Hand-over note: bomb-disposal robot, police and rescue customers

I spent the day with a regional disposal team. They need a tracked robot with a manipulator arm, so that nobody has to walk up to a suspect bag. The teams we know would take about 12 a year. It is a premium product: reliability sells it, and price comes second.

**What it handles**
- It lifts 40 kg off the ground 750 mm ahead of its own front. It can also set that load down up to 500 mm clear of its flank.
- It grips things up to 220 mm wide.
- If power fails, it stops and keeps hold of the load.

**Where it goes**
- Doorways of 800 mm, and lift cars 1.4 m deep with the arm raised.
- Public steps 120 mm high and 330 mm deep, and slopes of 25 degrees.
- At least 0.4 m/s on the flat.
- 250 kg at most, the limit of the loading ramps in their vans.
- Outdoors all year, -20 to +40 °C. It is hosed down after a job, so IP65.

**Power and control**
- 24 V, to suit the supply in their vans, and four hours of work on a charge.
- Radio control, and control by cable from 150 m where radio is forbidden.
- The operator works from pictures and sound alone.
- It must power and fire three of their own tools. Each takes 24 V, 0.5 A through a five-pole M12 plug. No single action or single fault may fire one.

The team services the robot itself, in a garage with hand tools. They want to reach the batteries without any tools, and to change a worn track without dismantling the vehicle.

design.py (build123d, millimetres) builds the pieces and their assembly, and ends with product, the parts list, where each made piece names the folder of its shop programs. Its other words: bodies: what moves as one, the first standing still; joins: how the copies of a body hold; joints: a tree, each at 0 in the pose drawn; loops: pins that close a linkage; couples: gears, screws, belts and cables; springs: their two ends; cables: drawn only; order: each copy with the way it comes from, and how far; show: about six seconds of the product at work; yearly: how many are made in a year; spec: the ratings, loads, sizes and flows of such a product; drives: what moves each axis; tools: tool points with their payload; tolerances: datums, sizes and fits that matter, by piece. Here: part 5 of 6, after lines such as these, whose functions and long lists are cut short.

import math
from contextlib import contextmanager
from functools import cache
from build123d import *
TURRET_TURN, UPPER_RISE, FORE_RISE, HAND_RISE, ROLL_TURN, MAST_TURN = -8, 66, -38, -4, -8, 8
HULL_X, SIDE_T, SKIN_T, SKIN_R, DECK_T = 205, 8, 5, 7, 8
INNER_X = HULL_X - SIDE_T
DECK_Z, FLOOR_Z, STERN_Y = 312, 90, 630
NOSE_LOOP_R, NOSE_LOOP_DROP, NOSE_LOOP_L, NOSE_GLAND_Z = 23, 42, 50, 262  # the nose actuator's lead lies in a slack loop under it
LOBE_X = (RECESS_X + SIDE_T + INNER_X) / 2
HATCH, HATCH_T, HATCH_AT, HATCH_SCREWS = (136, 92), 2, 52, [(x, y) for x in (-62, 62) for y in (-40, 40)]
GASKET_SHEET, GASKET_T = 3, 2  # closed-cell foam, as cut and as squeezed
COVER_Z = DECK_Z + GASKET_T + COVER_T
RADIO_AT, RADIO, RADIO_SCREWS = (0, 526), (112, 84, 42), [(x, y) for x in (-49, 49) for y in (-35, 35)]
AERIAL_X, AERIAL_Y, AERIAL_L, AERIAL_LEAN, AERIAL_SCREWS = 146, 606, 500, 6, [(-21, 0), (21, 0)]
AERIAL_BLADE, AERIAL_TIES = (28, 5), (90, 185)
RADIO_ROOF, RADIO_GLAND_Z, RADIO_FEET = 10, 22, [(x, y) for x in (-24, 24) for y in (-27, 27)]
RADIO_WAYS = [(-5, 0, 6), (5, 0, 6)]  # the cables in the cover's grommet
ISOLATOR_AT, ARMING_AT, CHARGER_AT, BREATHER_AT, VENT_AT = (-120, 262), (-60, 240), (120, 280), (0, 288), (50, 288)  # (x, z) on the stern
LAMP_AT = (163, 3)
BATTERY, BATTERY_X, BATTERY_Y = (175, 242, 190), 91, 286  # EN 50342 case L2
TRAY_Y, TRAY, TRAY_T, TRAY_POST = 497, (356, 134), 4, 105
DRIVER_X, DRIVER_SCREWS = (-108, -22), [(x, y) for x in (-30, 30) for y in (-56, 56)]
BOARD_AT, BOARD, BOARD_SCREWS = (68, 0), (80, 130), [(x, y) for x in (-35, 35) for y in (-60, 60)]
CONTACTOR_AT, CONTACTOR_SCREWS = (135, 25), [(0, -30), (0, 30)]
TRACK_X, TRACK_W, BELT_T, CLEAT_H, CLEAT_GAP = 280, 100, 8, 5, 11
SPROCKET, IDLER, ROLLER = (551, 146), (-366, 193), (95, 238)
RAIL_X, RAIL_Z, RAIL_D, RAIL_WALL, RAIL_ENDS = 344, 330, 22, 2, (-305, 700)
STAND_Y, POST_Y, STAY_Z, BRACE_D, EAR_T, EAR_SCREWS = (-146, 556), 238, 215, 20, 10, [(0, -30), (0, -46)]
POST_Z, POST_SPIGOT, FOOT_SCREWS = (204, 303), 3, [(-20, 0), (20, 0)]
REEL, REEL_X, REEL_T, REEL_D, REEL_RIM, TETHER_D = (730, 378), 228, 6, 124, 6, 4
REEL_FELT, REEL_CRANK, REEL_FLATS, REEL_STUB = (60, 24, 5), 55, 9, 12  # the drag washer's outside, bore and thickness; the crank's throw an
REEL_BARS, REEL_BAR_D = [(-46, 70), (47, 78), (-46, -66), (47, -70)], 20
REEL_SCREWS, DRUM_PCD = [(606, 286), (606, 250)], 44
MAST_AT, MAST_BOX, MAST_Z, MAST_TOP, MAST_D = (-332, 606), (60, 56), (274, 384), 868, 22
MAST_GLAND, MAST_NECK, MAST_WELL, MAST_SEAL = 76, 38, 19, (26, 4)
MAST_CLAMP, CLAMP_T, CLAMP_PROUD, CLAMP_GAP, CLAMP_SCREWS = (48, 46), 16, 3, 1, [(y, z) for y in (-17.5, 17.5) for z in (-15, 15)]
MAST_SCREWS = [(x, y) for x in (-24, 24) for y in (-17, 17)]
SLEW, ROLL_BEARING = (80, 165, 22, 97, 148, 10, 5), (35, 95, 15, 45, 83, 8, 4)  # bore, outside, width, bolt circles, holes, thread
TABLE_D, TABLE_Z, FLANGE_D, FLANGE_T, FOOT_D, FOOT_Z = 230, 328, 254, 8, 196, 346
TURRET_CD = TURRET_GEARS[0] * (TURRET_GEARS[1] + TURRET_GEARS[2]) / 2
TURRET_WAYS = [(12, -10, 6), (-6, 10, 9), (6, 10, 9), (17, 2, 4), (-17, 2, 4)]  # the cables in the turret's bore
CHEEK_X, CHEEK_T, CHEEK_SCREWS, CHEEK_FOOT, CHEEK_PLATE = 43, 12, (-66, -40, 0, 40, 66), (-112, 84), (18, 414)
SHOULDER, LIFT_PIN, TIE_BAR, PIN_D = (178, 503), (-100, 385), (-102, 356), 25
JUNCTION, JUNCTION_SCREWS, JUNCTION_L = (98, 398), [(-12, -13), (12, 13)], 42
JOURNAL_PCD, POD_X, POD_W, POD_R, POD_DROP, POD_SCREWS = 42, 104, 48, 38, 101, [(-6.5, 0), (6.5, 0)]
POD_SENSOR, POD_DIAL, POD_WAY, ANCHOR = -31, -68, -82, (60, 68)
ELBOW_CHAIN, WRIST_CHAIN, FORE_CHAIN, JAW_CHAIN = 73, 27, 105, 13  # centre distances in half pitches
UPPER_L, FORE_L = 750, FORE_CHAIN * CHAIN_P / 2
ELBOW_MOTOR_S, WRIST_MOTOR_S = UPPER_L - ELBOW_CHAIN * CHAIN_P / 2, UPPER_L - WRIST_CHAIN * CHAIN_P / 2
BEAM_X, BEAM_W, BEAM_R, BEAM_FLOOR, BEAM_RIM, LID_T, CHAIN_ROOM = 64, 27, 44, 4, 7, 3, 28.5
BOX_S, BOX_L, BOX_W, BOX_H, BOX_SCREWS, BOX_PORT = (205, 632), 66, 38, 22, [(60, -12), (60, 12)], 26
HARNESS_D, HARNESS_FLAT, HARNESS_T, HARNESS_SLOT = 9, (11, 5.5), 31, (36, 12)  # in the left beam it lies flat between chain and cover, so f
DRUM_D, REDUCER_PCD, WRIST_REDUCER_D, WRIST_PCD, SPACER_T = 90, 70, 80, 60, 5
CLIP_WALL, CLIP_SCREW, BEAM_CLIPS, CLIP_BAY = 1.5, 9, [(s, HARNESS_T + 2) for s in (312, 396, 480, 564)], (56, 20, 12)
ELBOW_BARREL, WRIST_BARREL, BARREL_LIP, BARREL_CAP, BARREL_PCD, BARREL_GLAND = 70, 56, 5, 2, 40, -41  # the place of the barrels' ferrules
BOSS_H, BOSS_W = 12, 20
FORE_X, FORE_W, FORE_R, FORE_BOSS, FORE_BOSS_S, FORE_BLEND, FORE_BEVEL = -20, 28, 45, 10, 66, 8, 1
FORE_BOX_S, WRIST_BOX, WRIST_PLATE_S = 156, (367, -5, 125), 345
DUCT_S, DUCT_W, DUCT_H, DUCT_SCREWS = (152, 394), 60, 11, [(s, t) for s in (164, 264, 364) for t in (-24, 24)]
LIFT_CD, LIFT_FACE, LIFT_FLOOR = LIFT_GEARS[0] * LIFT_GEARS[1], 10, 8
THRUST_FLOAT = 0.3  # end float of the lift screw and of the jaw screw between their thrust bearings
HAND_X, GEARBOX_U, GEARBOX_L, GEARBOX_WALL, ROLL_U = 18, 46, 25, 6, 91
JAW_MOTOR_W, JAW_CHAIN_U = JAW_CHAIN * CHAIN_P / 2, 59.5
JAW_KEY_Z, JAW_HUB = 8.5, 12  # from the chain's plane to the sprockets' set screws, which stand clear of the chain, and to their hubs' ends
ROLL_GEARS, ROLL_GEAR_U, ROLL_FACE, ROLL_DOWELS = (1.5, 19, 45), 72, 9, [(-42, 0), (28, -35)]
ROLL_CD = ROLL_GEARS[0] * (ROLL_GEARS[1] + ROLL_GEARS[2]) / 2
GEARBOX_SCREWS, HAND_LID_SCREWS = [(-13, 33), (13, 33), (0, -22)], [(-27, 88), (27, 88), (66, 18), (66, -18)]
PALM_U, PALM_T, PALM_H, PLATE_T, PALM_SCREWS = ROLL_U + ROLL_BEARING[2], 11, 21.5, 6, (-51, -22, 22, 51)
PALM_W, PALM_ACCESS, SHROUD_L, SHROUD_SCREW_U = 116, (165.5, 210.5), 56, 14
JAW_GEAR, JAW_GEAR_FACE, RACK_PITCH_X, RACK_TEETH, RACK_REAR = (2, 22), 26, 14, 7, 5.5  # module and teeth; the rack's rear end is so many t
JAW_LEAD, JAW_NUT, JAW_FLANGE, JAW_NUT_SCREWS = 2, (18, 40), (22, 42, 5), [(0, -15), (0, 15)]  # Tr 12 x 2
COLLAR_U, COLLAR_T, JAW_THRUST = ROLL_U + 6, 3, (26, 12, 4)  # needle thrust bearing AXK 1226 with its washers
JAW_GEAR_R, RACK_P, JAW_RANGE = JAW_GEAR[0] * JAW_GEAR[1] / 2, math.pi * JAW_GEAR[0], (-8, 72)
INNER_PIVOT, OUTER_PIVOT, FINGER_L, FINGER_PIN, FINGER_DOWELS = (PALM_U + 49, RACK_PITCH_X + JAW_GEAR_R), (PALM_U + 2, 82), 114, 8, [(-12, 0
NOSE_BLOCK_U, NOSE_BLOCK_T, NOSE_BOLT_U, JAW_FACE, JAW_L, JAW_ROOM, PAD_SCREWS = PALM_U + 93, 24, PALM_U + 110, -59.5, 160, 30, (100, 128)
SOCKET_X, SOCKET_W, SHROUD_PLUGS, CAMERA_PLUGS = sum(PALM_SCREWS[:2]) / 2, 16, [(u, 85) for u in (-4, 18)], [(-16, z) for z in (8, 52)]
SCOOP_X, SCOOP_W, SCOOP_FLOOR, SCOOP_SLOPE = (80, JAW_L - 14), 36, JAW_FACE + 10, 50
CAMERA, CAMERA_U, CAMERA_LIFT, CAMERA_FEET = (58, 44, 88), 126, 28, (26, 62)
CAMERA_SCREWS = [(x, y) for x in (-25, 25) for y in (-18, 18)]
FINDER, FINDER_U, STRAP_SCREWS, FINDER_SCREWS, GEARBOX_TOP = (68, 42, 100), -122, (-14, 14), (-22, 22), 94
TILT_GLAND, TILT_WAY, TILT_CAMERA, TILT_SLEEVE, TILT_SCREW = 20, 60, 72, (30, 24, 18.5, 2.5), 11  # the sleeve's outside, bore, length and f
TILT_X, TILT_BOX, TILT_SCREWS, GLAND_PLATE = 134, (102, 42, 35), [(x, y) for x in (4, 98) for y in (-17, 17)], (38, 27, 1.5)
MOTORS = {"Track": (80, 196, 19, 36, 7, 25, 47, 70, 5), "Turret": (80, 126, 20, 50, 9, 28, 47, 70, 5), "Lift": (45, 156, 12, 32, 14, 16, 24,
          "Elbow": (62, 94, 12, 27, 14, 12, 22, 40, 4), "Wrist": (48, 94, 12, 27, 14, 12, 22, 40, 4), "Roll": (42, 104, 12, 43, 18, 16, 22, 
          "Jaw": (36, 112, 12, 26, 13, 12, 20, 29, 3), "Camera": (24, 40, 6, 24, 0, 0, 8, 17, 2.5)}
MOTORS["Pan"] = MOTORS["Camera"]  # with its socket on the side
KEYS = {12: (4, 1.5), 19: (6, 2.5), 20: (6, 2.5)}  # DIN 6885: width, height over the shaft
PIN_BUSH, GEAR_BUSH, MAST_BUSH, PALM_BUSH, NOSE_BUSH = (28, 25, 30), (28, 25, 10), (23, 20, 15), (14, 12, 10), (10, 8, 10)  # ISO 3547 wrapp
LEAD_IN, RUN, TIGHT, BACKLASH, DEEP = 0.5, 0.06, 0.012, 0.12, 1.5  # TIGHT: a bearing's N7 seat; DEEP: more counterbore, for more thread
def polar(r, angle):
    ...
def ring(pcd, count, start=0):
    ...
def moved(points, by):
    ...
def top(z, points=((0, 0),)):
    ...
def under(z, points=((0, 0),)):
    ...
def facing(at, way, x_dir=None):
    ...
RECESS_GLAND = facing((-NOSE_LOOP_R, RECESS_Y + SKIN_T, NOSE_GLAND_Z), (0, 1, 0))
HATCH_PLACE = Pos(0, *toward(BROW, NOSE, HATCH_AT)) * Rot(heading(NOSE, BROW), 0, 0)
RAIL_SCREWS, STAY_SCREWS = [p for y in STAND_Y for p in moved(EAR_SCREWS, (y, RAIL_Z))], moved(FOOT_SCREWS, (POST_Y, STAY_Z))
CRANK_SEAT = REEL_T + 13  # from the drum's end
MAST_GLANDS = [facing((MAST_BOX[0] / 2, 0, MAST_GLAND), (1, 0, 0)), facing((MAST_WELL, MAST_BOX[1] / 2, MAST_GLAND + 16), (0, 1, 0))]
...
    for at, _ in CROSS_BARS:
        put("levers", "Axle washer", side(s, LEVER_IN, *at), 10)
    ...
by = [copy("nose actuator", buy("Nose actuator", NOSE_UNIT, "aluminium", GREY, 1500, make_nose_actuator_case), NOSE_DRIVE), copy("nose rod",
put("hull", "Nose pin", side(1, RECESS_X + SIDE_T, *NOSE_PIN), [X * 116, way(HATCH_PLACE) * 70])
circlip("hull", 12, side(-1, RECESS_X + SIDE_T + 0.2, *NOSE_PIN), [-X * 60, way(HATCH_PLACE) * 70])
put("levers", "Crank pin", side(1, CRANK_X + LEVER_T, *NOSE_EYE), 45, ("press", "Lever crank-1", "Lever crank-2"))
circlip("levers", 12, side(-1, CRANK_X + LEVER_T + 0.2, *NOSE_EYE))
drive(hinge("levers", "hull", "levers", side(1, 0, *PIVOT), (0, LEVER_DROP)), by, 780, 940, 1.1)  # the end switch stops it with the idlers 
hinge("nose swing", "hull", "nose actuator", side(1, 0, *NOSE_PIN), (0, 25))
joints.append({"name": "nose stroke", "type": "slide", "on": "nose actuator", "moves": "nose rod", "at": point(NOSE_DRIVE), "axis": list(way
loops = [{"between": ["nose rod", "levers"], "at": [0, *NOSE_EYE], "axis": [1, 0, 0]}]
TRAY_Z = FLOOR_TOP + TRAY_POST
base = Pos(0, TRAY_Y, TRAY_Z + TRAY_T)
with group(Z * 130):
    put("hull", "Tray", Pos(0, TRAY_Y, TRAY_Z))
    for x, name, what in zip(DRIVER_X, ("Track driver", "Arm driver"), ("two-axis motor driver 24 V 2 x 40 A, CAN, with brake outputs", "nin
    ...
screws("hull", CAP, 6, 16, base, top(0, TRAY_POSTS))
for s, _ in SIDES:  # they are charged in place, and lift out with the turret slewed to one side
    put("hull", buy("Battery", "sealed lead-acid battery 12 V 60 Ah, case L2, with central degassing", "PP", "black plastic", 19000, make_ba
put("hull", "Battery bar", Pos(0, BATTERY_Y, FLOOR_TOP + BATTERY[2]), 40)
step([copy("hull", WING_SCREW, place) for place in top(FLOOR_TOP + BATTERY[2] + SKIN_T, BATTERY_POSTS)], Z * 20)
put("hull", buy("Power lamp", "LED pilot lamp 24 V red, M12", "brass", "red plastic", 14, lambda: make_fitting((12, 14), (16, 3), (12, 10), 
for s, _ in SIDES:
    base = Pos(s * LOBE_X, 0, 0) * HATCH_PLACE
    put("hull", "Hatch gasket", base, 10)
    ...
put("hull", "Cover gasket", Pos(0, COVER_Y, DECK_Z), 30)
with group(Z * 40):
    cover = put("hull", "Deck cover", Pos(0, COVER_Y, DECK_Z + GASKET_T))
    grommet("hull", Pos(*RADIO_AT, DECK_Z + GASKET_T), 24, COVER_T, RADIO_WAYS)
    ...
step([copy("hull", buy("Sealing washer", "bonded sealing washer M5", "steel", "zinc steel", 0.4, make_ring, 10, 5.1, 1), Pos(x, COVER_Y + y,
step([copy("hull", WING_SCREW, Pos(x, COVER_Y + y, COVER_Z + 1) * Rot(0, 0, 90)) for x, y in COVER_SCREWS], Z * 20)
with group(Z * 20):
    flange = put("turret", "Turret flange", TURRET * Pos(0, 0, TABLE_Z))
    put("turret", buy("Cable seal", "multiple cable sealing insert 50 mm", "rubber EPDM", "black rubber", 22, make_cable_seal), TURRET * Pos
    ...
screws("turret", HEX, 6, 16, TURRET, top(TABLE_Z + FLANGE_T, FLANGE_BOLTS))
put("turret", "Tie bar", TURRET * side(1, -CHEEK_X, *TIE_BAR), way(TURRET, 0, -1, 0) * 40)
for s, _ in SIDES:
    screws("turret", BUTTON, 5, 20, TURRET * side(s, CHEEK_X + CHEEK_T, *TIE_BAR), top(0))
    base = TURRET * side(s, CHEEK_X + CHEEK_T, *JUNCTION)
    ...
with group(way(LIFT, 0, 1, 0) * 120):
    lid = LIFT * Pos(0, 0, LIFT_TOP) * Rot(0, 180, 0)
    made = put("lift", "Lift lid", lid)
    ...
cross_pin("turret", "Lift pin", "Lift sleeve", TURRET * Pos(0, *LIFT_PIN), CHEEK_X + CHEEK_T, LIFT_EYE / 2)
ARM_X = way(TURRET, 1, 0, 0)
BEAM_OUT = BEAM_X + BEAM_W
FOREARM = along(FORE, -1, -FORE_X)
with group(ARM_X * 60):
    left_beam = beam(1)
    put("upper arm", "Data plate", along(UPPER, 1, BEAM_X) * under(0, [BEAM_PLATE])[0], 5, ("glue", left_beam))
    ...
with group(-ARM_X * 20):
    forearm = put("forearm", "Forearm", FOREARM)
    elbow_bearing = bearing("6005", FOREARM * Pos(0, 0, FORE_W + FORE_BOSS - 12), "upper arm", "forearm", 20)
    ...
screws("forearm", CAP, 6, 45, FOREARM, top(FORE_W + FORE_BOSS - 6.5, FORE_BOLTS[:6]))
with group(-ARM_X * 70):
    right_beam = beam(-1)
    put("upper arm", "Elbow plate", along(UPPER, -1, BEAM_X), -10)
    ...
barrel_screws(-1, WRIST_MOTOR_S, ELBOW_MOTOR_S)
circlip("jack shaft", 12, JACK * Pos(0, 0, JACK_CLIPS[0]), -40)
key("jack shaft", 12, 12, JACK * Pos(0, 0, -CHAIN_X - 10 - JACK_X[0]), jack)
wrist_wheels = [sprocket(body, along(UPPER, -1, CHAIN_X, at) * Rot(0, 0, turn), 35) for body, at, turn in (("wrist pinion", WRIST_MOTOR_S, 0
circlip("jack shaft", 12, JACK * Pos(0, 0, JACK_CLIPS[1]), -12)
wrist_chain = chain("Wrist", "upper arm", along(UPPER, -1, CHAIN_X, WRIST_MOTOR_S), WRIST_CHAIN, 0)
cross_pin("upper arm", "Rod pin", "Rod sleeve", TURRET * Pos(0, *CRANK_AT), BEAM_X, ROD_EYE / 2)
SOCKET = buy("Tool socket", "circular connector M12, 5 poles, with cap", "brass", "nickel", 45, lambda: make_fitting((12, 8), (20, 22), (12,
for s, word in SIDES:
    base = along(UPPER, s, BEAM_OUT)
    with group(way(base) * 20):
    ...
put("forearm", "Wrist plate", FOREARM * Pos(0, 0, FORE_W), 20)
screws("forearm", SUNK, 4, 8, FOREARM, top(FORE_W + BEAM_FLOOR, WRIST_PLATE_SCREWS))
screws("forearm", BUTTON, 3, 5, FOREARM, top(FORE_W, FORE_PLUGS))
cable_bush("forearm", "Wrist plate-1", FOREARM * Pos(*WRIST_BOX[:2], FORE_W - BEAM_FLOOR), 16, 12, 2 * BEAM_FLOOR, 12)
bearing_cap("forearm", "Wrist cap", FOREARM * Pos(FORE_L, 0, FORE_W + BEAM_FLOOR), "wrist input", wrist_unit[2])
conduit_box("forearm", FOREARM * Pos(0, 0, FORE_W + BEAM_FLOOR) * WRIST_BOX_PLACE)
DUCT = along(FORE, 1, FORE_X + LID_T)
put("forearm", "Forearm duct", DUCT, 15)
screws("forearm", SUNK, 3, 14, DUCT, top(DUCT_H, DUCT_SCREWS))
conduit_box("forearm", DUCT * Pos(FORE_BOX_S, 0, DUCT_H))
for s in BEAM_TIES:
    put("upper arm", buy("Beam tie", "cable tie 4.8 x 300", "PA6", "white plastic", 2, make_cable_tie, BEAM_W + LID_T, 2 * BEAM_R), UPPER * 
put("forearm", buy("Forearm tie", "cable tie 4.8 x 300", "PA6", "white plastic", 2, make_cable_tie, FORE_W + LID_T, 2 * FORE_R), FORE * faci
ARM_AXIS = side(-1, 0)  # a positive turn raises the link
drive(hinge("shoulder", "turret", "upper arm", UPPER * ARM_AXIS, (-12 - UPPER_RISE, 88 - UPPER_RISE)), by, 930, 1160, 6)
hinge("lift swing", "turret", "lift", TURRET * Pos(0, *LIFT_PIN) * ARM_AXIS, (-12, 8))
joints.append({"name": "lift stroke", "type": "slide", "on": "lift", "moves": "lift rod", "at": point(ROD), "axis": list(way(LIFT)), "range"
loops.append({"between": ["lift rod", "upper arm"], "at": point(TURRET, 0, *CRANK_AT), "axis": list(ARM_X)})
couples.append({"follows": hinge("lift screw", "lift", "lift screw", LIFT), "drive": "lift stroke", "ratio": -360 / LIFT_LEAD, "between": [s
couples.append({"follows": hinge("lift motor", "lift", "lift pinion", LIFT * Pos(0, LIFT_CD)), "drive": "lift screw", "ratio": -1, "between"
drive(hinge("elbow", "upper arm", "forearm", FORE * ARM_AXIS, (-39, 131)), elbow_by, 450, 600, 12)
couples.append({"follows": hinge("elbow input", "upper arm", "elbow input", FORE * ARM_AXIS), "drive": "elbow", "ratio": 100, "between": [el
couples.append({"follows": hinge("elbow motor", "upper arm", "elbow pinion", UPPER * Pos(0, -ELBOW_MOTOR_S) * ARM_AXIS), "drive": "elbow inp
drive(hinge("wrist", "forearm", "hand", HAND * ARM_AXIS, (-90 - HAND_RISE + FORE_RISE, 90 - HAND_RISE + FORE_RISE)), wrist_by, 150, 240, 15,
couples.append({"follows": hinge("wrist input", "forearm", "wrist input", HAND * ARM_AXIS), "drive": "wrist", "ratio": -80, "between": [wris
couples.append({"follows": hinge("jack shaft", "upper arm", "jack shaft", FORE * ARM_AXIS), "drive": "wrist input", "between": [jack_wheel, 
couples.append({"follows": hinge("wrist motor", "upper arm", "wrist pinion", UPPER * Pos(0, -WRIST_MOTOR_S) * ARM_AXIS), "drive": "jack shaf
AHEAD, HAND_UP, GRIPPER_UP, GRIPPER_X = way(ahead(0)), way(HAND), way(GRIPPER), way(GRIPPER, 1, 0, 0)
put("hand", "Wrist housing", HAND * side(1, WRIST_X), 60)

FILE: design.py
screws("hand", SUNK, 5, 14, HAND * side(1, WRIST_X + WRIST_W), top(0, ring(WRIST_PCD, 6)))
JAW_CHAIN_PLACE = ahead(JAW_CHAIN_U) * Rot(0, 0, 90)
JAW_UNIT = "trapezoidal lead screw Tr 12 x 2 with flanged bronze nut, ends machined to order"
with group(AHEAD * 180):
    dowels("hand", put("hand", "Hand gearbox", ahead(GEARBOX_U)), 20, ahead(GEARBOX_U), top(GEARBOX_L - 10, ROLL_DOWELS))
    jaw_by = motor("Jaw", "hand", "jaw pinion", ahead(GEARBOX_U, 0, JAW_MOTOR_W), 90, -30)
    motor_screws("Jaw", "hand", ahead(GEARBOX_U, 0, JAW_MOTOR_W), GEARBOX_WALL, 12)
    roll_by = motor("Roll", "hand", "roll pinion", ahead(GEARBOX_U, ROLL_CD), 0, -40)
    motor_screws("Roll", "hand", ahead(GEARBOX_U, ROLL_CD), GEARBOX_L, 30)
    with group(AHEAD * 25):
        roll_pinion = put("roll pinion", "Roll pinion", ahead(ROLL_GEAR_U, ROLL_CD))
        set_screw("roll pinion", ahead(ROLL_GEAR_U, ROLL_CD), -4.5, 6 + KEYS[12][1], 4)
    screws("hand", SET, 4, 6, ahead(GEARBOX_U), [ROLL_PLUG])
screws("hand", SUNK, 5, 12, ahead(GEARBOX_U + GEARBOX_WALL), top(0, GEARBOX_SCREWS))
# The chain is closed round both sprockets on the bench, and the three go into the open gearbox together. The jaw screw enters its sprocket
# as the roll housing is seated; then both set screws, which were only started, are tightened from outside.
MOTOR_WHEEL, SCREW_WHEEL = JAW_CHAIN_PLACE * Pos(JAW_MOTOR_W, 0), JAW_CHAIN_PLACE * Rot(0, 0, 180)
with group(AHEAD * 35):
    jaw_wheel, screw_wheel = [sprocket(body, place, 30, "Jaw sprocket", JAW_KEY_Z) for body, place in (("jaw pinion", MOTOR_WHEEL), ("jaw screw", SCREW_WHEEL))]
    jaw_chain = chain("Jaw", "hand", JAW_CHAIN_PLACE, JAW_CHAIN, 180)
with group(AHEAD * 40):
    housing = put("hand", "Roll housing", ahead(GEARBOX_U + GEARBOX_L))
    inner, outer = bearing("6001", ahead(GEARBOX_U + GEARBOX_L + ROLL_ROOM, ROLL_CD), "roll pinion", "hand", -25)
    press(housing, outer)
    retain(roll_by[1], inner)
    crossed_bearing("Roll bearing", ROLL_BEARING, (230, 390), ahead(ROLL_U), ROLL_TURN, "gripper", "hand")
    screws("hand", CAP, 4, 20, ahead(PALM_U - 4.5), top(0, ROLL_INTO_LID))
    roll_gear = put("gripper", "Roll gear", rolled(ROLL_GEAR_U), -30)
    screws("gripper", SUNK, 4, 25, rolled(ROLL_GEAR_U), under(0, ring(ROLL_BEARING[3], 4)))
    thrust_bearing("Jaw bearing", JAW_THRUST, rolled(COLLAR_U - JAW_THRUST[2]), "gripper", "jaw screw", 20)
    jaw_screw = put("jaw screw", buy("Jaw screw", JAW_UNIT, "steel C45", "steel", 120, make_jaw_screw), SCREW_WHEEL * Pos(0, 0, -JAW_CHAIN_U), 55)
    thrust_bearing("Jaw bearing", JAW_THRUST, rolled(COLLAR_U + COLLAR_T + JAW_THRUST[2] + THRUST_FLOAT) * FLIP, "gripper", "jaw screw", -115)
    with group(AHEAD * 115):
        plain_bush("gripper", put("gripper", "Palm", rolled(PALM_U)), PALM_BUSH, rolled(PALM_U + PALM_T - PALM_BUSH[2]), -20)
    screws("gripper", SUNK, 4, 20, rolled(PALM_U + PALM_T), top(0, ring(ROLL_BEARING[3], 4, 45)))
    key("jaw screw", 12, 12, SCREW_WHEEL, jaw_screw)
screws("hand", CAP, 4, 40, ahead(PALM_U - 4.5), top(0, ROLL_INTO_BOX))
screws("hand", BUTTON, 4, 12, ahead(GEARBOX_U + GEARBOX_L + 4), top(0, HAND_LID_SCREWS[:2]))
screws("hand", BUTTON, 4, 30, ahead(ROLL_U), top(0, HAND_LID_SCREWS[2:]))
screws("hand", SET, 4, 6, ahead(GEARBOX_U), [JAW_PLUG])
with group(AHEAD * 100):
    rack, front = put("jaw rack", "Jaw rack", rolled(RACK_U)), rolled(RACK_U + RACK_L)
    jaw_nut = put("jaw rack", buy("Jaw nut", JAW_UNIT, "bronze", "bronze", 80, make_jaw_nut), front, 45)
    screws("jaw rack", SUNK, 5, 14, front, top(JAW_FLANGE[2], JAW_NUT_SCREWS))

with group(AHEAD * 20):
    plain_bush("gripper", put("gripper", "Nose block", rolled(NOSE_BLOCK_U)), NOSE_BUSH, rolled(NOSE_BLOCK_U), -15)


def camera(body, kind, eyes, place, cable):
    """A sealed camera head with two lamps, built aside."""
    put(body, f"{kind} camera housing", place)
    gland(body, place * FLIP, cable)
    front = place * Pos(0, 0, CAMERA[2])
    with group(way(place) * 40):
        face = put(body, f"{kind} camera face", front)
        put(body, buy("Camera module", "colour camera module 12 V 2 W with sealed lens, 20 mm", "aluminium", "black plastic", 35, lambda: make_fitting((19.9, 30), (25, 3), z=-30)), front * Pos(*eyes[0], LID_T), 40, ("glue", face))
        for at in eyes[1:]:
            put(body, buy("Lamp", "LED lamp with reflector 12 V 1 W, 10 mm", "aluminium", "chrome", 6, make_lamp), front * Pos(*at, LID_T), 20, ("glue", face))
    screws(body, SUNK, 3, 10, front, top(LID_T, CAMERA_SCREWS))


def finger_pin(body, u, x):
    place = level(u, x, PALM_H + PLATE_T)
    put(body, buy("Finger pin", "shoulder screw ISO 7379 8 x 55, M6", "steel", "zinc steel", 28, make_shoulder_screw, threads=threads(6, top(-2 * (PALM_H + PLATE_T)), 11, True)), place, 70)
    put(body, LOCK_NUT, level(u, x, -PALM_H - PLATE_T) * FLIP, 15)


LOCK_NUT = buy("Lock nut M6", "ISO7040 M6", None, None, None, make_nut, 6)
put("gripper", "Gripper plate", level(0, 0, -PALM_H) * FLIP, 10)
screws("gripper", SUNK, 4, 14, level(0, 0, -PALM_H) * FLIP, top(PLATE_T, PLATE_SCREWS))
wheels = []
for s, word in SIDES:
    base, half = level(INNER_PIVOT[0], s * INNER_PIVOT[1], 0), JAW_GEAR_FACE / 2
    with group(s * GRIPPER_X * 70):
        wheels.append(put(f"{word} finger", "Finger gear", base * Pos(0, 0, -half)))
        pins = dowels(f"{word} finger", wheels[-1], 40, base, top(-20, FINGER_DOWELS))
        put(f"{word} finger", "Finger bar", base * Pos(0, 0, -half - 8), -15, ("press", *pins))
        put(f"{word} finger", "Finger sleeve", base * Pos(FINGER_L, 0, -half), 30)
        put(f"{word} finger", "Finger bar", base * Pos(0, 0, half), 15, ("press", *pins))
    put(f"{word} link", "Finger link", level(OUTER_PIVOT[0], s * OUTER_PIVOT[1], 0), s * GRIPPER_X * 40)
CAMERA_W = PALM_H + PLATE_T + CAMERA_LIFT + CAMERA[1] / 2
with group(GRIPPER_UP * 70):
    camera("gripper", "Gripper", GRIPPER_EYES, rolled(CAMERA_U, CAMERA_W), 5)
    for place in CAMERA_SIDES:
        screws("gripper", BUTTON, 2.5, 5, rolled(CAMERA_U, CAMERA_W), [place])
    put("gripper", "Camera riser", level(CAMERA_U + sum(CAMERA_FEET) / 2, 0, PALM_H + PLATE_T), -10)
    put("gripper", "Gripper plate", level(0, 0, PALM_H), -10)
    screws("gripper", SUNK, 4, 40, level(CAMERA_U, 0, PALM_H), under(0, [(z, 0) for z in CAMERA_FEET]))
screws("gripper", SUNK, 4, 14, level(0, 0, PALM_H), top(PLATE_T, PLATE_SCREWS[2:]))
SOCKET_BRACKET = rolled(PALM_U + 1, PALM_H + PLATE_T) * Pos(SOCKET_X, 0)
put("gripper", "Socket bracket", SOCKET_BRACKET, GRIPPER_UP * 10)
screws("gripper", SUNK, 4, 20, level(0, 0, PALM_H), top(2 * PLATE_T, PLATE_SCREWS[:2]))
screws("gripper", HEX, 6, 65, level(NOSE_BOLT_U, 0, 0), under(-PALM_H - PLATE_T))
put("gripper", LOCK_NUT, level(NOSE_BOLT_U, 0, PALM_H + PLATE_T), 15)
for s, word in SIDES:
    base = level(OUTER_PIVOT[0] + FINGER_L, s * OUTER_PIVOT[1], 0) * (Pos() if s > 0 else FLIP)
    with group(AHEAD * 70):
        put(f"{word} jaw", "Jaw", base)
        face = base * Pos(0, JAW_FACE) * Rot(90, 0, 0)
        made = put(f"{word} jaw", "Jaw pad", face, 10)
        for length, x in zip((12, 20), PAD_SCREWS):
            screws(f"{word} jaw", SUNK, 4, length, face, top(LINING_Z, [(x, 0)]))
        scoop = face * Pos(PAD_SCREWS[1], 0, JAW_FACE - SCOOP_FLOOR) * FLIP
        put(f"{word} jaw", buy("Large washer M4", "large washer ISO 7093 M4", "steel", "zinc steel", 0.8, make_ring, 12, 4.3, 1), scoop, 10)
        put(f"{word} jaw", buy("Lock nut M4", "ISO10511 M4", None, None, None, make_nut, 4), scoop * Pos(0, 0, 1), 10)
        put(f"{word} jaw", "Jaw lining", face * Pos(0, 0, LINING_Z), 10, ("glue", made))
    for u, x in (INNER_PIVOT, OUTER_PIVOT):
        finger_pin("gripper", u, s * x)
        finger_pin(f"{word} jaw", u + FINGER_L, s * x)
    opening = lambda u, x: level(u, s * x, 0) * (Pos() if s > 0 else FLIP)  # a positive turn opens
    hinge("jaws" if s > 0 else "right finger", "gripper", f"{word} finger", opening(*INNER_PIVOT), JAW_RANGE)
    hinge(f"{word} link", "gripper", f"{word} link", opening(*OUTER_PIVOT), JAW_RANGE)
    hinge(f"{word} jaw", f"{word} finger", f"{word} jaw", opening(INNER_PIVOT[0] + FINGER_L, INNER_PIVOT[1]), [-a for a in JAW_RANGE[::-1]])
    loops.append({"between": [f"{word} link", f"{word} jaw"], "at": point(base), "axis": list(GRIPPER_UP)})
put("gripper", SOCKET, SOCKET_BRACKET * Pos(0, SOCKET_W, 10), 12)
with group(HAND_UP * 55):
    base = level(FINDER_U, 0, GEARBOX_TOP + 4, HAND)
    step([copy("hand", buy(name, "laser rangefinder with colour sighting camera, 12 V 4 W", "aluminium", finish, grams, maker, **more), base) for name, finish, grams, maker, more in (
        ("Rangefinder", "#b9c8d4 paint", 380, make_rangefinder, {"threads": threads(4, under(0, [(u, 0) for u in FINDER_SCREWS]), 10)}), ("Rangefinder window", "black plastic", 15, make_rangefinder_window, {}))], None)
    put("hand", "Finder strap", level(0, 0, GEARBOX_TOP, HAND), -10)
    screws("hand", SUNK, 4, 12, base, under(-4, [(u, 0) for u in FINDER_SCREWS]))
    put("hand", "Motor shroud", ahead(GEARBOX_U - SHROUD_L), -HAND_UP * 10)
    for place in SHROUD_SIDES:
        screws("hand", BUTTON, 2.5, 5, ahead(GEARBOX_U - SHROUD_L), [place])
    screws("hand", SUNK, 4, 10, level(SHROUD_SCREW_U, 0, GEARBOX_TOP + 4, HAND), top(0, [(0, x) for x in STRAP_SCREWS]))
screws("hand", SUNK, 4, 10, level(GEARBOX_U + 12, 0, GEARBOX_TOP + 4, HAND), top(0, [(0, x) for x in STRAP_SCREWS]))
drive(hinge("roll", "hand", "gripper", ahead(ROLL_U), (-180, 180)), roll_by, 45, 65, 30)
couples.append({"follows": hinge("roll motor", "hand", "roll pinion", ahead(ROLL_U, ROLL_CD)), "drive": "roll", "ratio": -ROLL_GEARS[2] / ROLL_GEARS[1], "between": [roll_pinion, roll_gear]})
# Near the motor's peak the screw pulls the rack with 5.8 kN, against the thrust bearing behind the palm: 128 N m for both fingers, or 560 N a jaw
drive("jaws", jaw_by, 96, 140, 3.3, **{"with": "roll"})  # its brake is the self-locking screw
RACK_RATIO = math.radians(JAW_GEAR_R)
joints.append({"name": "jaw rack", "type": "slide", "on": "gripper", "moves": "jaw rack", "at": point(rolled(RACK_U)), "axis": list(AHEAD), "range": [round(RACK_RATIO * a, 2) for a in JAW_RANGE]})
couples.append({"follows": "jaw rack", "drive": "jaws", "ratio": RACK_RATIO, "between": [rack, wheels[0]]})
couples.append({"follows": "right finger", "drive": "jaw rack", "ratio": 1 / RACK_RATIO, "between": [wheels[1], rack]})
couples.append({"follows": hinge("jaw screw", "gripper", "jaw screw", ahead(COLLAR_U)), "drive": "jaw rack", "ratio": -360 / JAW_LEAD, "between": [jaw_screw, jaw_nut], "unit": True})
couples.append({"follows": hinge("jaw motor", "hand", "jaw pinion", ahead(GEARBOX_U, 0, JAW_MOTOR_W)), "drive": "jaw screw", "between": [jaw_wheel, screw_wheel], "belt": jaw_chain})  # it also follows the roll

# ---- Elbow camera
set_screw("upper arm", along(UPPER, 1, TILT_X, UPPER_L), -TILT_SCREW, 2.5, 8)
with group(ARM_X * 30):
    base = TILT * Pos(0, 0, -TILT_BOX[2] / 2 - 1)
    put("elbow camera", "Tilt box", base)
    face = TILT * side(-1, -8) * Rot(0, 0, 45)
    by = motor("Camera", "elbow camera", "upper arm", face, UPPER_RISE - 45, [ARM_X * 26, Z * 50])
    put("elbow camera", "Tilt sleeve", TILT * side(-1, 0), 20)
    motor_screws("Camera", "elbow camera", face, 8 + TILT_SLEEVE[3], 14, BUTTON)
    gland("elbow camera", base * facing((TILT_GLAND, TILT_FRONT, TILT_BOX[2] / 2), (0, -1, 0)), 6)
    grommet("elbow camera", base * Pos(TILT_WAY, 0), 8, 2, [(0, 0, 5)])
    lid = base * Pos(0, 0, TILT_BOX[2])
    with group(Z * 15):
        put("elbow camera", "Tilt lid", lid)
        put("elbow camera", buy("Elbow camera", "sealed colour bullet camera with lamp, 12 V 3 W", "aluminium", "black paint", 110, make_bullet_camera, threads=threads(4, under(0), 8)), lid * Pos(TILT_CAMERA, 0, LID_T), 10)
        screws("elbow camera", BUTTON, 4, 8, lid, under(0, [(TILT_CAMERA, 0)]))
    screws("elbow camera", SUNK, 3, 10, lid, top(LID_T, TILT_SCREWS))
drive(hinge("camera tilt", "upper arm", "elbow camera", TILT * ARM_AXIS, (-90, 90)), by, 0.8, 1.5, 30, False)

# ---- Reel, rails, mast, aerials and tracks
REEL_BAR_AT = moved(REEL_BARS, REEL)


def reel_plate(s):
    with group(s * X * 30):
        plate = put("hull", "Reel plate", Pos(0, *REEL) * flat(s, REEL_X, REEL_T))
        put("hull", "Reel bush", side(s, REEL_X, *REEL) * FLIP, 12, ("press", plate))
        put("hull", "Drag washer", side(s, REEL_X, *REEL) * FLIP, 12, ("glue", plate))


with group(Y * 80):
    brackets = [put("hull", "Reel bracket", flat(1, HULL_X, REEL_T))]
    bars = [put("hull", "Reel bar", side(1, -REEL_X, *at), -60, ("weld", brackets[0])) for at in REEL_BAR_AT[2:]]
    put("hull", "Reel bracket", flat(-1, HULL_X, REEL_T), -X * 40, ("weld", *bars))
    with group(Z * 120):
        base = side(1, -DRUM_L / 2, *REEL)
        put("reel", buy("Cable drum", "200 m of 4 mm control cable on a 60 mm core with slip ring", "PVC", "#a4a39a plastic", 4800, make_cable_drum, threads=threads(4, top(DRUM_L, ring(DRUM_PCD, 3)) + under(0, ring(DRUM_PCD, 3)), 10)), base)
        for name, end in (("Crank flange", base * Pos(0, 0, DRUM_L)), ("Reel flange", base * FLIP)):
            put("reel", name, end, 10)
            screws("reel", SUNK, 4, 12, end, top(4, ring(DRUM_PCD, 3)))
    reel_plate(1)
    for at in REEL_BAR_AT[:2]:
        put("hull", "Reel bar", side(1, -REEL_X, *at), -10)
    screws("hull", HEX, 6, 16, Pos(), [side(1, REEL_X + REEL_T, *at) for at in REEL_BAR_AT])
    reel_plate(-1)
    screws("hull", HEX, 6, 16, Pos(), [side(-1, REEL_X + REEL_T, *at) for at in REEL_BAR_AT])
base = side(1, DRUM_L / 2 + CRANK_SEAT, *REEL)
put("reel", "Reel crank", base, 10)
put("reel", "Pin washer", base * Pos(0, 0, REEL_T), 10)
screws("reel", BUTTON, 6, 12, base, top(REEL_T + 2))
put("reel", buy("Crank handle", "revolving handle 20 x 50, M6", "bakelite", "black plastic", 30, lambda: make_fitting((6, REEL_T), (12, 4), (20, 50), z=-REEL_T), threads=threads(6, top(0), REEL_T, True)), base * Pos(REEL_CRANK, 0, REEL_T), 10)
hinge("reel", "hull", "reel", side(1, 0, *REEL), holds_by=["Drag washer-2", "Reel flange-1"])
PLUG = buy("Rail plug", "round tube plug 22", "rubber EPDM", "#3a3d42 rubber", 5, lambda: make_fitting((RAIL_D - 2 * RAIL_WALL + 0.6, 12), (RAIL_D, 4), z=-12))
for s, word in SIDES:
    screws("hull", BUTTON, 6, 14, Pos(), [side(s, HULL_X + REEL_T, *at) for at in REEL_SCREWS])
    with group(s * X * 160):
        rail = put("hull", "Rail", facing((s * RAIL_X, RAIL_ENDS[0], RAIL_Z), Y, X))
        for y in STAND_Y:
            brace = put("hull", "Rail brace", side(s, HULL_X + EAR_T, y, RAIL_Z) * Rot(0, 0, 90), -20, ("weld", rail))
            put("hull", "Rail ear", side(s, HULL_X, y, RAIL_Z), -10, ("weld", brace))
        put("hull", "Rail stub", Pos(s * RAIL_X, POST_Y, POST_Z[1]), -20, ("weld", rail))
    screws("hull", BUTTON, 6, 18, Pos(), [side(s, HULL_X + EAR_T, *at) for at in RAIL_SCREWS])
    if s < 0:
        with group(Y * 140):
            base, lid = MAST * Pos(0, 0, MAST_Z[0]), MAST * Pos(0, 0, MAST_Z[1])
            put("hull", "Mast box", base)
            for place in MAST_GLANDS:
                gland("hull", base * place, 6)
            with group(Z * 50):
                neck = put("hull", "Mast lid", lid)
                by = motor("Pan", "hull", "mast", lid * Rot(0, 0, 90), -90, -30)
                motor_screws("Pan", "hull", lid, 5, 8, BUTTON)
                plain_bush("hull", neck, MAST_BUSH, lid * Pos(0, 0, MAST_NECK - MAST_SEAL[1] - MAST_BUSH[2]))
                lip_seal("hull", neck, "Mast seal", MAST_SEAL[0], MAST_BUSH[1], MAST_SEAL[1], lid * Pos(0, 0, MAST_NECK - MAST_SEAL[1]), 10)
            screws("hull", SUNK, 3, 12, lid, top(5, MAST_SCREWS))
        put("hull", "Mast clamp", base * CLAMP_PLACE, 25)
        screws("hull", CAP, 5, 20, base * CLAMP_PLACE, top(CLAMP_T - 5.5 - DEEP, CLAMP_SCREWS))
    for y, out in zip(RAIL_ENDS, (-Y, Y)):
        put("hull", PLUG, facing((s * RAIL_X, y, RAIL_Z), out), 20, ("press", rail))
    base = Pos(s * AERIAL_X, AERIAL_Y, DECK_Z)
    aerial = put("hull", buy("Aerial", "blade aerial 500 mm with foot", "spring steel", "#7d8ea0 plastic", 160, make_aerial), base, 10)
    screws("hull", BUTTON, 4, 12, base, top(5, AERIAL_SCREWS))
    for z in AERIAL_TIES:
        put("hull", buy("Aerial tie", "cable tie 4.8 x 120", "PA6", "white plastic", 0.7, make_cable_tie, *AERIAL_BLADE), base * AERIAL_ROOT * Pos(0, 0, z), "tied", ("tie", aerial))
PAN = MAST * Rot(0, 0, MAST_TURN)
MAST_CAMERA = PAN * Plane((0, sum(CAMERA_FEET) / 2, MAST_TOP + 16 + CAMERA[0] / 2), x_dir=(0, 0, 1), z_dir=(0, -1, 0)).location
with group(Z * 40):
    spigot = put("mast", "Mast spigot", MAST * Pos(0, 0, MAST_Z[1]))
    pole = put("mast", "Mast pole", PAN * Pos(0, 0, MAST_POLE[0]), 25, ("weld", spigot))
    put("mast", "Mast collar", PAN * Pos(0, 0, MAST_TOP - 110), 50, ("weld", pole))
    set_screw("mast", MAST * Pos(0, 0, MAST_Z[1]), MAST_SET_SCREW, 2.5)
    put("mast", "Mast table", PAN * Pos(0, 0, MAST_TOP), 10)
    screws("mast", SUNK, 6, 25, PAN, top(MAST_TOP + 16))
    with group(Z * 10):
        camera("mast", "Mast", MAST_EYES, MAST_CAMERA, 6)
    screws("mast", CAP, 4, 22, PAN, under(MAST_TOP, [(0, y - sum(CAMERA_FEET) / 2) for y in CAMERA_FEET]))
set_screw("hull", MAST * Pos(0, 0, MAST_Z[1]), MAST_SET_SCREW, MAST_BUSH[0] / 2, 4)
drive(hinge("mast pan", "hull", "mast", PAN, (-170, 170)), by, 0.8, 1.5, 30, False)

for s, word in SIDES:
    # With the idler's axle unbolted, the track is slipped over the wheels and under the rail; the rail's post then goes in through its loop.
    track = put("hull", "Track", side(1, s * TRACK_X), "wound")
    base = Pos(s * RAIL_X, POST_Y, POST_Z[0])
    with group([-Z * (POST_SPIGOT + 1), s * X * 160]):
        post = put("hull", "Rail post", base)
        brace = put("hull", "Rail brace", side(s, HULL_X + EAR_T, POST_Y, STAY_Z), -20, ("weld", post))
        put("hull", "Rail foot", side(s, HULL_X, POST_Y, STAY_Z), -10, ("weld", brace))
    put("hull", "Post cap", base, -10)
    screws("hull", HEX, 8, 110, base, under(-3))
    screws("hull", BUTTON, 6, 18, Pos(), [side(s, HULL_X + EAR_T, *at) for at in STAY_SCREWS])
    for body in [b for b in bodies if b.startswith(word) and b.endswith(("1", "2", "idler", "roller"))]:
        tyres = [c for c in bodies[body] if "tyre" in c]
        inboard = body.endswith("1")
        couples.append({"follows": body, "drive": f"{word} track", "between": [tyres[not inboard], f"{'Inner' if inboard else 'Outer'} sprocket-{1 if s > 0 else 2}"], "belt": track})


# ======== Wiring
# Supply: two 12 V 60 Ah batteries in series give 24 V, 80 A at most, on 10 mm2: plus through the main fuse and the contactor,
# minus through the isolator on the stern. The charging socket reaches the batteries through a 15 A fuse, with the isolator open.
# The control board takes 24 V ahead of the contactor through the 5 A control fuse and its own 4 A fuse, and makes 12 V 2 A (radio,
# cameras, lamps, microphones, rangefinder) and 5 V 1 A (logic, angle sensors). The stop button and the watchdog relay, which a timer drops 0.1 s after
# the controller's last pulse, lie in series with the contactor's coil: either one cuts both drivers, and all brakes fall in. The drivers' heat goes through the tray into the hull.
# Track driver, 2 x 40 A: both track motors with their brakes and encoders, each on a cable of 2 x 4 + 6 x 0.25 mm2.
# Arm driver, 20 A an axis, each limited to its motor's peak: turret motor and nose actuator; shoulder motor through the turret's bore; mast pan motor through the radio box.
# Two 9 mm harnesses of PTFE cores go up the arm, jacketed in the links and bare in the braided hoses and their boxes:
#   right, 16 cores in a 6 mm bundle: elbow motor 2 x 1.5 mm2 (11 A at the peak), wrist motor 2 x 0.75 (5 A), brakes 4 x 0.25, encoders 8 x 0.14;
#   left, 32 cores in a 7 mm bundle: roll and jaw motors 4 x 0.5 (2.5 A); brake, 12 V and tool 6 x 0.25; tilt motor, three encoders, three video pairs and CAN 22 x 0.14.
#   In the left beam its cores lie in a flat sleeve. At the roll motor it parts into 12 cores for jaw motor and rangefinder, and 8 for gripper camera and tool socket. 12 V and video are handed on at the arm driver's plugs.
# Control board, with two processors and a tilt sensor: CAN to both drivers, contactor coil, stop button, arming switch, pilot lamp, and the radio, where the aerials, the reel's control cable,
#   the mast and the service pendant's lead are plugged in. Each pod's cable ends in two plugs: one for its angle sensor and its microphone,
#   whose sound is mixed and goes to the radio, and one for its tool socket. Plugs with unlike pins differ in series or pin count; each CAN socket has a TVS array.
# Tool sockets, at both pods and the gripper: each has CAN and a fused 24 V 0.5 A channel of its own, which two change-over relays in series
#   short until both have pulled in, each worked by its own processor from its own button. The relays and their
#   coils are dead until the contactor's coil is live, the arming key on the stern is turned, and a second train of pulses holds the arming relay in.
# Cables are drawn as single lines with their plugs left out, and a cable that branches as several. The batteries' leads end in
#   clamps with flat levers, which open by hand and aren't drawn either
cables = []
BRAID, GREY_LEAD, BLACK_LEAD, RED_LEAD = "stainless steel", "#a8a8a0 plastic", "black rubber", "#b02018 plastic"


def via(body, place, *stations):
    """Stations (x, y, z, direction) of a cable on a body."""
    return [[body, point(place, x, y, z), list(way(place, *Vector(to).normalized()))] for x, y, z, to in stations]


def hull(*stations):
    return via("hull", Pos(), *stations)


def cable(d, finish, *runs):
    cables.append({"d": d, "finish": finish, "through": [station for run in runs for station in run]})


# ---- In the hull
POLE_X, POLE_Z, GAP_X = BATTERY_X + 50, FLOOR_TOP + BATTERY[2] + 10, (BATTERY_X + BATTERY[0] / 2 + INNER_X) / 2
PLUG_Y, PLUG_Z = TRAY_Y - 40, TRAY_Z + TRAY_T + 36
MAIN = (CONTACTOR_AT[0], TRAY_Y + CONTACTOR_AT[1] - 14, TRAY_Z + TRAY_T + 52)
MINUS, CHARGER = (ISOLATOR_AT[0], STERN_Y - SKIN_T - 36, ISOLATOR_AT[1]), (CHARGER_AT[0], STERN_Y - 8, CHARGER_AT[1])
BOARD_X, BOARD_Y, BOARD_Z = BOARD_AT[0], TRAY_Y + BOARD_AT[1] + 15, TRAY_Z + TRAY_T + 18
cable(8, BLACK_LEAD, hull((POLE_X - 8.5, BATTERY_Y - 95, POLE_Z, -X), (0, BATTERY_Y - 95, POLE_Z + 8, -X), (8.5 - POLE_X, BATTERY_Y - 95, POLE_Z, -X)))
cable(8, RED_LEAD, hull((POLE_X, BATTERY_Y + 103.5, POLE_Z, Y), (MAIN[0] + 9, MAIN[1] - 39, POLE_Z, Y), (MAIN[0] + 9, *MAIN[1:], -Z)))
cable(8, BLACK_LEAD, hull((-POLE_X, BATTERY_Y + 103.5, POLE_Z, Y), (-155, 490, 285, (0, 1, -0.2)), (MINUS[0] - 12, *MINUS[1:], Y)))
cable(4, RED_LEAD, hull((*CHARGER, -Y), (MAIN[0] + 4, MAIN[1] + 30, 282, -Y), (MAIN[0] + 4, MAIN[1] + 3, MAIN[2], -Z)))
cable(4, BLACK_LEAD, hull((*CHARGER, -Y), (90, 590, 280, -X), (-95, 560, 280, -X), (MINUS[0] - 12, MINUS[1], MINUS[2] + 10, Y)))
for k, x in enumerate(DRIVER_X):
    cable(8, BLACK_LEAD, hull((MINUS[0] + 12, *MINUS[1:], -Y), (x - 26, PLUG_Y + 36, 276, -Y), (x - 26, PLUG_Y, PLUG_Z, -Z)))
    cable(8, RED_LEAD, hull((MAIN[0] - 9 * k, *MAIN[1:], Z), (MAIN[0] - 55, MAIN[1] - 12, 296 - 9 * k, (-1, -0.25, 0)), (x + 35, PLUG_Y + 10, 290 - 9 * k, (-1, -0.2, 0)), (x - 16, PLUG_Y, PLUG_Z, -Z)))
    cable(4, GREY_LEAD, hull((BOARD_X - 30, BOARD_Y - 30 + 14 * k, BOARD_Z, Z), (BOARD_X - 62, BOARD_Y - 38, 268, -X), (x + 28, PLUG_Y, PLUG_Z, -Z)))
for s, _ in SIDES:
    cable(8, BLACK_LEAD, hull((DRIVER_X[0] + 5 * s, PLUG_Y, PLUG_Z, Z), (-75, 440, 280, (0.85, -0.5, 0)), (-42 + 6 * s, 419, 240, -Z), (-42 + 6 * s, 419, 190, -Z), (20 * s - 8, 470, SPROCKET[1], Y), (20 * s, SPROCKET[0] - 28, SPROCKET[1], Y)))
for s, _ in SIDES:  # the degassing hoses
    cable(6, GREY_LEAD, hull((s * BATTERY_X, BATTERY_Y + BATTERY[1] / 2, POLE_Z - 18, Y), (s * 60 + 20, 480, VENT_AT[1] + 6, (-0.3 * s, 1, 0)), (VENT_AT[0], STERN_Y - 50, VENT_AT[1], Y), (VENT_AT[0], STERN_Y - 22, VENT_AT[1], Y)))
cable(4, RED_LEAD, hull((MAIN[0] - 4, MAIN[1] + 3, MAIN[2], Z), (MAIN[0] - 21, MAIN[1] + 3, 279, -X), (BOARD_X + 33, BOARD_Y - 2, BOARD_Z, -Z)))
cable(4, BLACK_LEAD, hull((MINUS[0] + 12, MINUS[1], MINUS[2] + 10, -Y), (-20, 552, 272, X), (BOARD_X + 12, BOARD_Y + 14, 262, (1, -0.6, -0.6)), (BOARD_X + 33, BOARD_Y + 3, BOARD_Z, -Z)))
cable(4, GREY_LEAD, hull((BOARD_X + 33, BOARD_Y + 17, BOARD_Z, Z), (MAIN[0] - 25, MAIN[1] + 9, 279, X), (MAIN[0] - 10, MAIN[1] + 3, MAIN[2], -Z)))
cable(4, GREY_LEAD, hull((BOARD_X + 33, BOARD_Y - 26, BOARD_Z, Z), (BOARD_X - 20, BOARD_Y - 42, 272, -X), (DRIVER_X[1] + 18, PLUG_Y, PLUG_Z, -Z)))
cable(4, RED_LEAD, hull((BOARD_X + 31, BOARD_Y - 44, BOARD_Z, Z), (BOARD_X - 10, BOARD_Y + 12, 256, (-1, 0.8, 0)), (-20, 560, 256, -X), (ARMING_AT[0], STERN_Y - 38, ARMING_AT[1], Y)))
cable(3, GREY_LEAD, hull((BOARD_X + 12, BOARD_Y - 63, BOARD_Z, Z), (BOARD_X - 36, BOARD_Y - 58, 262, -X), (DRIVER_X[1] + 14, PLUG_Y + 6, PLUG_Z, -Z)))  # the gripper's tool pair joins the left harness in its plug's hood
for (x, _, d), start in zip(RADIO_WAYS, ((DRIVER_X[1] - 10, PLUG_Y, PLUG_Z), (BOARD_X - 30, BOARD_Y + 30, BOARD_Z))):
    cable(d, GREY_LEAD, hull((*start, Z), (x, RADIO_AT[1], DECK_Z - 4, Z), (x, RADIO_AT[1], COVER_Z + RADIO[2] - RADIO_ROOF - 16, Z)))


def forward(s, tier, start):
    """From a socket on the tray, along side s between battery and wall, so that the batteries lift out freely."""
    z = 280 - 12 * tier
    return hull((*start, Z), (s * max(s * start[0] + 35, 35), 440, 274, (s, -0.3, 0)), (s * (GAP_X - 30), 424, z, s * X), (s * GAP_X, 394, z, -Y), (s * GAP_X, 168, z, -Y))


def up_the_turret(k):
    x, y, _ = TURRET_WAYS[k]
    return hull((x, 70 + y, 190, -Y), (x, y, 255, Z)) + via("turret", TURRET, (x, y, TABLE_Z, Z), (x, y, FOOT_Z + 2, Z))


ARM_PLUG = lambda k: (DRIVER_X[1] + k, PLUG_Y, PLUG_Z)
inward = lambda s: hull((s * 130, 120, 215, (-s, -0.2, -0.4)))
cable(6, BLACK_LEAD, forward(1, 4, ARM_PLUG(-6)), hull((150, 120, 170, (-0.6, -0.4, -1)), (TURRET_CD + 8, 75, 114, (-0.5, -1, -0.1)), (TURRET_CD, 28, 112, -Y)))
cable(5, BLACK_LEAD, forward(-1, 0, ARM_PLUG(0)), hull((-125, 50, 235, (0.4, -1, -0.2)), (-88, -45, 250, (0.6, -1, 0.2))), via("hull", RECESS_GLAND, (0, 0, 19, -Z), (0, 0, -6, -Z)),
      via("nose actuator", NOSE_DRIVE, (-NOSE_LOOP_R, -NOSE_LOOP_DROP, NOSE_LOOP_L, Z), (0, -NOSE_LOOP_DROP, NOSE_LOOP_L + NOSE_LOOP_R, X), (NOSE_LOOP_R, -NOSE_LOOP_DROP, NOSE_LOOP_L, -Z),
          (NOSE_LOOP_R, -NOSE_LOOP_DROP, 20, -Z), (*polar(28, -60), 0, polar(1, 120))))
cable(4, GREY_LEAD, forward(1, 0, (BOARD_X + 16, BOARD_Y - 71, BOARD_Z)), hull((170, 45, 265, -Y), (*LAMP_AT, DECK_Z - 14, Z)))
cable(4, GREY_LEAD, forward(1, 1, (BOARD_X + 4, BOARD_Y - 71, BOARD_Z)), hull((160, 20, 225, -Y), (LOBE_X, -120, 215, -Y)), via("hull", Pos(LOBE_X, 0, 0) * HATCH_PLACE, (0, 0, GASKET_T + HATCH_T - 28, Z)))
cable(6, BLACK_LEAD, forward(-1, 1, ARM_PLUG(21)), inward(-1), up_the_turret(0), via("turret", TURRET, (28, 40, 378, (0.3, 1, 0.3)), (37, 76, 425, Z)), via("lift", LIFT, (-39, -5, 212, (0, 1, 0.6)), (-18, 46, 246, (0.7, 0.7, 0)), (0, LIFT_CD, LIFT_TOP + MOTORS["Lift"][1] - 4, -Z)))

for s, _ in SIDES:
    cable(HARNESS_D, BLACK_LEAD, forward(s, 3, ARM_PLUG(10 + 4 * s)), inward(s), up_the_turret(1 + (s < 0)), via("turret", TURRET, (-6 * s, 58, JUNCTION[1] - 4, Y), (s * (CHEEK_X - 4), *JUNCTION, s * X), (s * (CHEEK_X + 40), *JUNCTION, s * X)))
    cable(4, GREY_LEAD, forward(s, 2, (BOARD_X - 14 + 8 * s, BOARD_Y - 71, BOARD_Z)), inward(s), up_the_turret(3 + (s < 0)), via("turret", TURRET, (17 * s, 70, 372, Y), (s * 40, SHOULDER[0] - 8, 405, (s, 1, 0.5)), (s * (POD_X - 20), SHOULDER[0], SHOULDER[1] + POD_WAY, s * X), (s * (POD_X + 6), SHOULDER[0], SHOULDER[1] + POD_WAY, s * X), (s * (POD_X + POD_W + LID_T - 14), SHOULDER[0], SHOULDER[1] + POD_DIAL, s * X)))
    pod = TURRET * side(s, POD_X, *SHOULDER)
    cable(2, BLACK_LEAD, via("turret", pod, (0, POD_WAY, 8, Z), (0, POD_SENSOR - 20, 28, Y), (0, POD_SENSOR, 16, -Z)))
    cable(2, BLACK_LEAD, via("turret", pod, (0, POD_WAY, 8, Z), (0, 8 - POD_DROP, POD_W / 2, -Y)))

# ---- Along the arm
BOX_Z, BEND = BOX_H / 2 - 1, 3 * HARNESS_D


def down_the_slot(body, box, depth):
    """From a conduit box's fitting, in an S-bend, to so far under its foot."""
    turn = math.degrees(math.acos(1 - (BOX_Z + depth) / 2 / BEND))
    run = polar(BEND, turn)[1]
    return via(body, box, (6, 0, BOX_Z, X), (6 + run, 0, (BOX_Z - depth) / 2, X.rotate(Axis.Y, turn)), (6 + 2 * run, 0, -depth, X))


def bend_up(s, t, z, *angles):
    """Stations on a bend that leaves (s, t, z) along x and turns toward z; negative angles turn away from it."""
    return [(s + abs(polar(BEND, a)[1]), t, z + math.copysign(BEND - polar(BEND, a)[0], a), X.rotate(Axis.Y, -a)) for a in angles]


for s, _ in SIDES:
    box, floor = along(UPPER, s, BEAM_OUT + LID_T, BOX_S[0]), along(UPPER, s, BEAM_X)
    cable(HARNESS_D, BRAID, via("turret", TURRET, (s * 113, JUNCTION[0], JUNCTION[1] + 20, Z), (s * 113, JUNCTION[0], JUNCTION[1] + 40, Z), (s * 160, 95, 500, (s, 0, 0.9)), (s * 208, 112, 568, Z), (s * 158, 120, 622, (-s, 0, 0.45))),
          via("upper arm", box, (-22, 0, BOX_Z, X), (6, 0, BOX_Z, X)))
    thick = HARNESS_FLAT[1] if s > 0 else HARNESS_D
    in_beam = BEAM_W - thick / 2
    if s < 0:
        run = [*bend_up(ELBOW_MOTOR_S - BEND, 0, in_beam, 0, -45, -90), (ELBOW_MOTOR_S, 0, BARREL_LIP + MOTORS["Elbow"][1] - 2 * BEAM_X - 4, -Z)]
    else:
        run = sorted([(at + end, t, in_beam, X) for at, t in BEAM_CLIPS for end in (-5, 5)] + [(at + end, HARNESS_T, in_beam, X) for at, _ in BEAM_CLIPS for end in (-28, 28)][1:], key=lambda station: station[0])
        run += bend_up(BOX_S[1] + 9, HARNESS_T, in_beam, 0, 30, 55)
    cable(thick, BLACK_LEAD, down_the_slot("upper arm", box, LID_T + thick / 2), via("upper arm", floor, *run))
BOSS_S = ELBOW_MOTOR_S + ELBOW_BARREL / 2 + BOSS_H
cable(HARNESS_D, BRAID, via("upper arm", UPPER, (BARREL_GLAND, BOSS_H + 6 - BOSS_S, 0, -Y), (BARREL_GLAND, -BOSS_S - 18, 0, -Y),
                            (-BARREL_GLAND, -WRIST_MOTOR_S + WRIST_BARREL / 2 + 18, 0, -Y), (-BARREL_GLAND, -WRIST_MOTOR_S + WRIST_BARREL / 2 - 6, 0, -Y)))


def on_drum(x, angle):
    """A station round the elbow's reducer, so far from a link's length toward its back."""
    s, up = polar(DRUM_D / 2 + 12, angle)
    return (x, -s, up, (-0.07, -up / DRUM_D, -s / DRUM_D))


# The elbow's hose hangs in a loop, and then lies round the back of the reducer: it slackens as the arm straightens, and folding draws 40 mm from the loop
ELBOW_BOX, FORE_BOX = along(UPPER, 1, BEAM_OUT + LID_T) * Pos(*cover_boxes(True)[1]), DUCT * Pos(FORE_BOX_S, 0, DUCT_H)
cable(HARNESS_D, BRAID, via("upper arm", ELBOW_BOX, (22, 0, BOX_Z - 2, -X), (6, 0, BOX_Z, -X), (-20, 0, BOX_Z, -X)),
      via("upper arm", UPPER, (118, -552, -40, (0, 1, -0.4)), (78, -512, -62, (-1, 0, -0.3)), (37, -554, -66, (0, -1, 0.1)), (46, -WRIST_MOTOR_S - 10, -44, (0, -1, 0.25)), (46, -686, 4, (0, -0.6, 1))),
      via("upper arm", UPPER * Pos(0, -UPPER_L), on_drum(38, 120), on_drum(30, 65)), via("forearm", FORE, on_drum(27, 52)), via("forearm", FORE_BOX, (-20, 0, BOX_Z, X), (6, 0, BOX_Z, X)))
IN_DUCT = HARNESS_D / 2 + 0.2
cable(HARNESS_D, BLACK_LEAD, down_the_slot("forearm", FORE_BOX, DUCT_H - IN_DUCT), via("forearm", FOREARM, *bend_up(WRIST_BOX[0] - BEND, WRIST_BOX[1], -LID_T - IN_DUCT, 0, 45, 90), (*WRIST_BOX[:2], FORE_W + BEAM_FLOOR + 5, Z)))
ROLL_TAIL, JAW_TAIL = GEARBOX_U - MOTORS["Roll"][1], GEARBOX_U - MOTORS["Jaw"][1]
ON_HAND, ON_GRIPPER = level(0, 0, 0, HAND), level(0, 0, 0)
cable(HARNESS_D, BRAID, via("forearm", FOREARM * Pos(0, 0, FORE_W + BEAM_FLOOR) * WRIST_BOX_PLACE, (22, 0, BOX_Z - 2, -X), (6, 0, BOX_Z, -X), (-40, 0, BOX_Z, -X)),
      via("hand", ON_HAND, (-44, -70, -76, (0.6, 0.4, -0.7)), (-12, -30, -98, (0.3, 1, 0)), (-20, 30, -70, (-0.6, 0.6, 0.5)), (ROLL_TAIL + 5, ROLL_CD, -13, Z)))
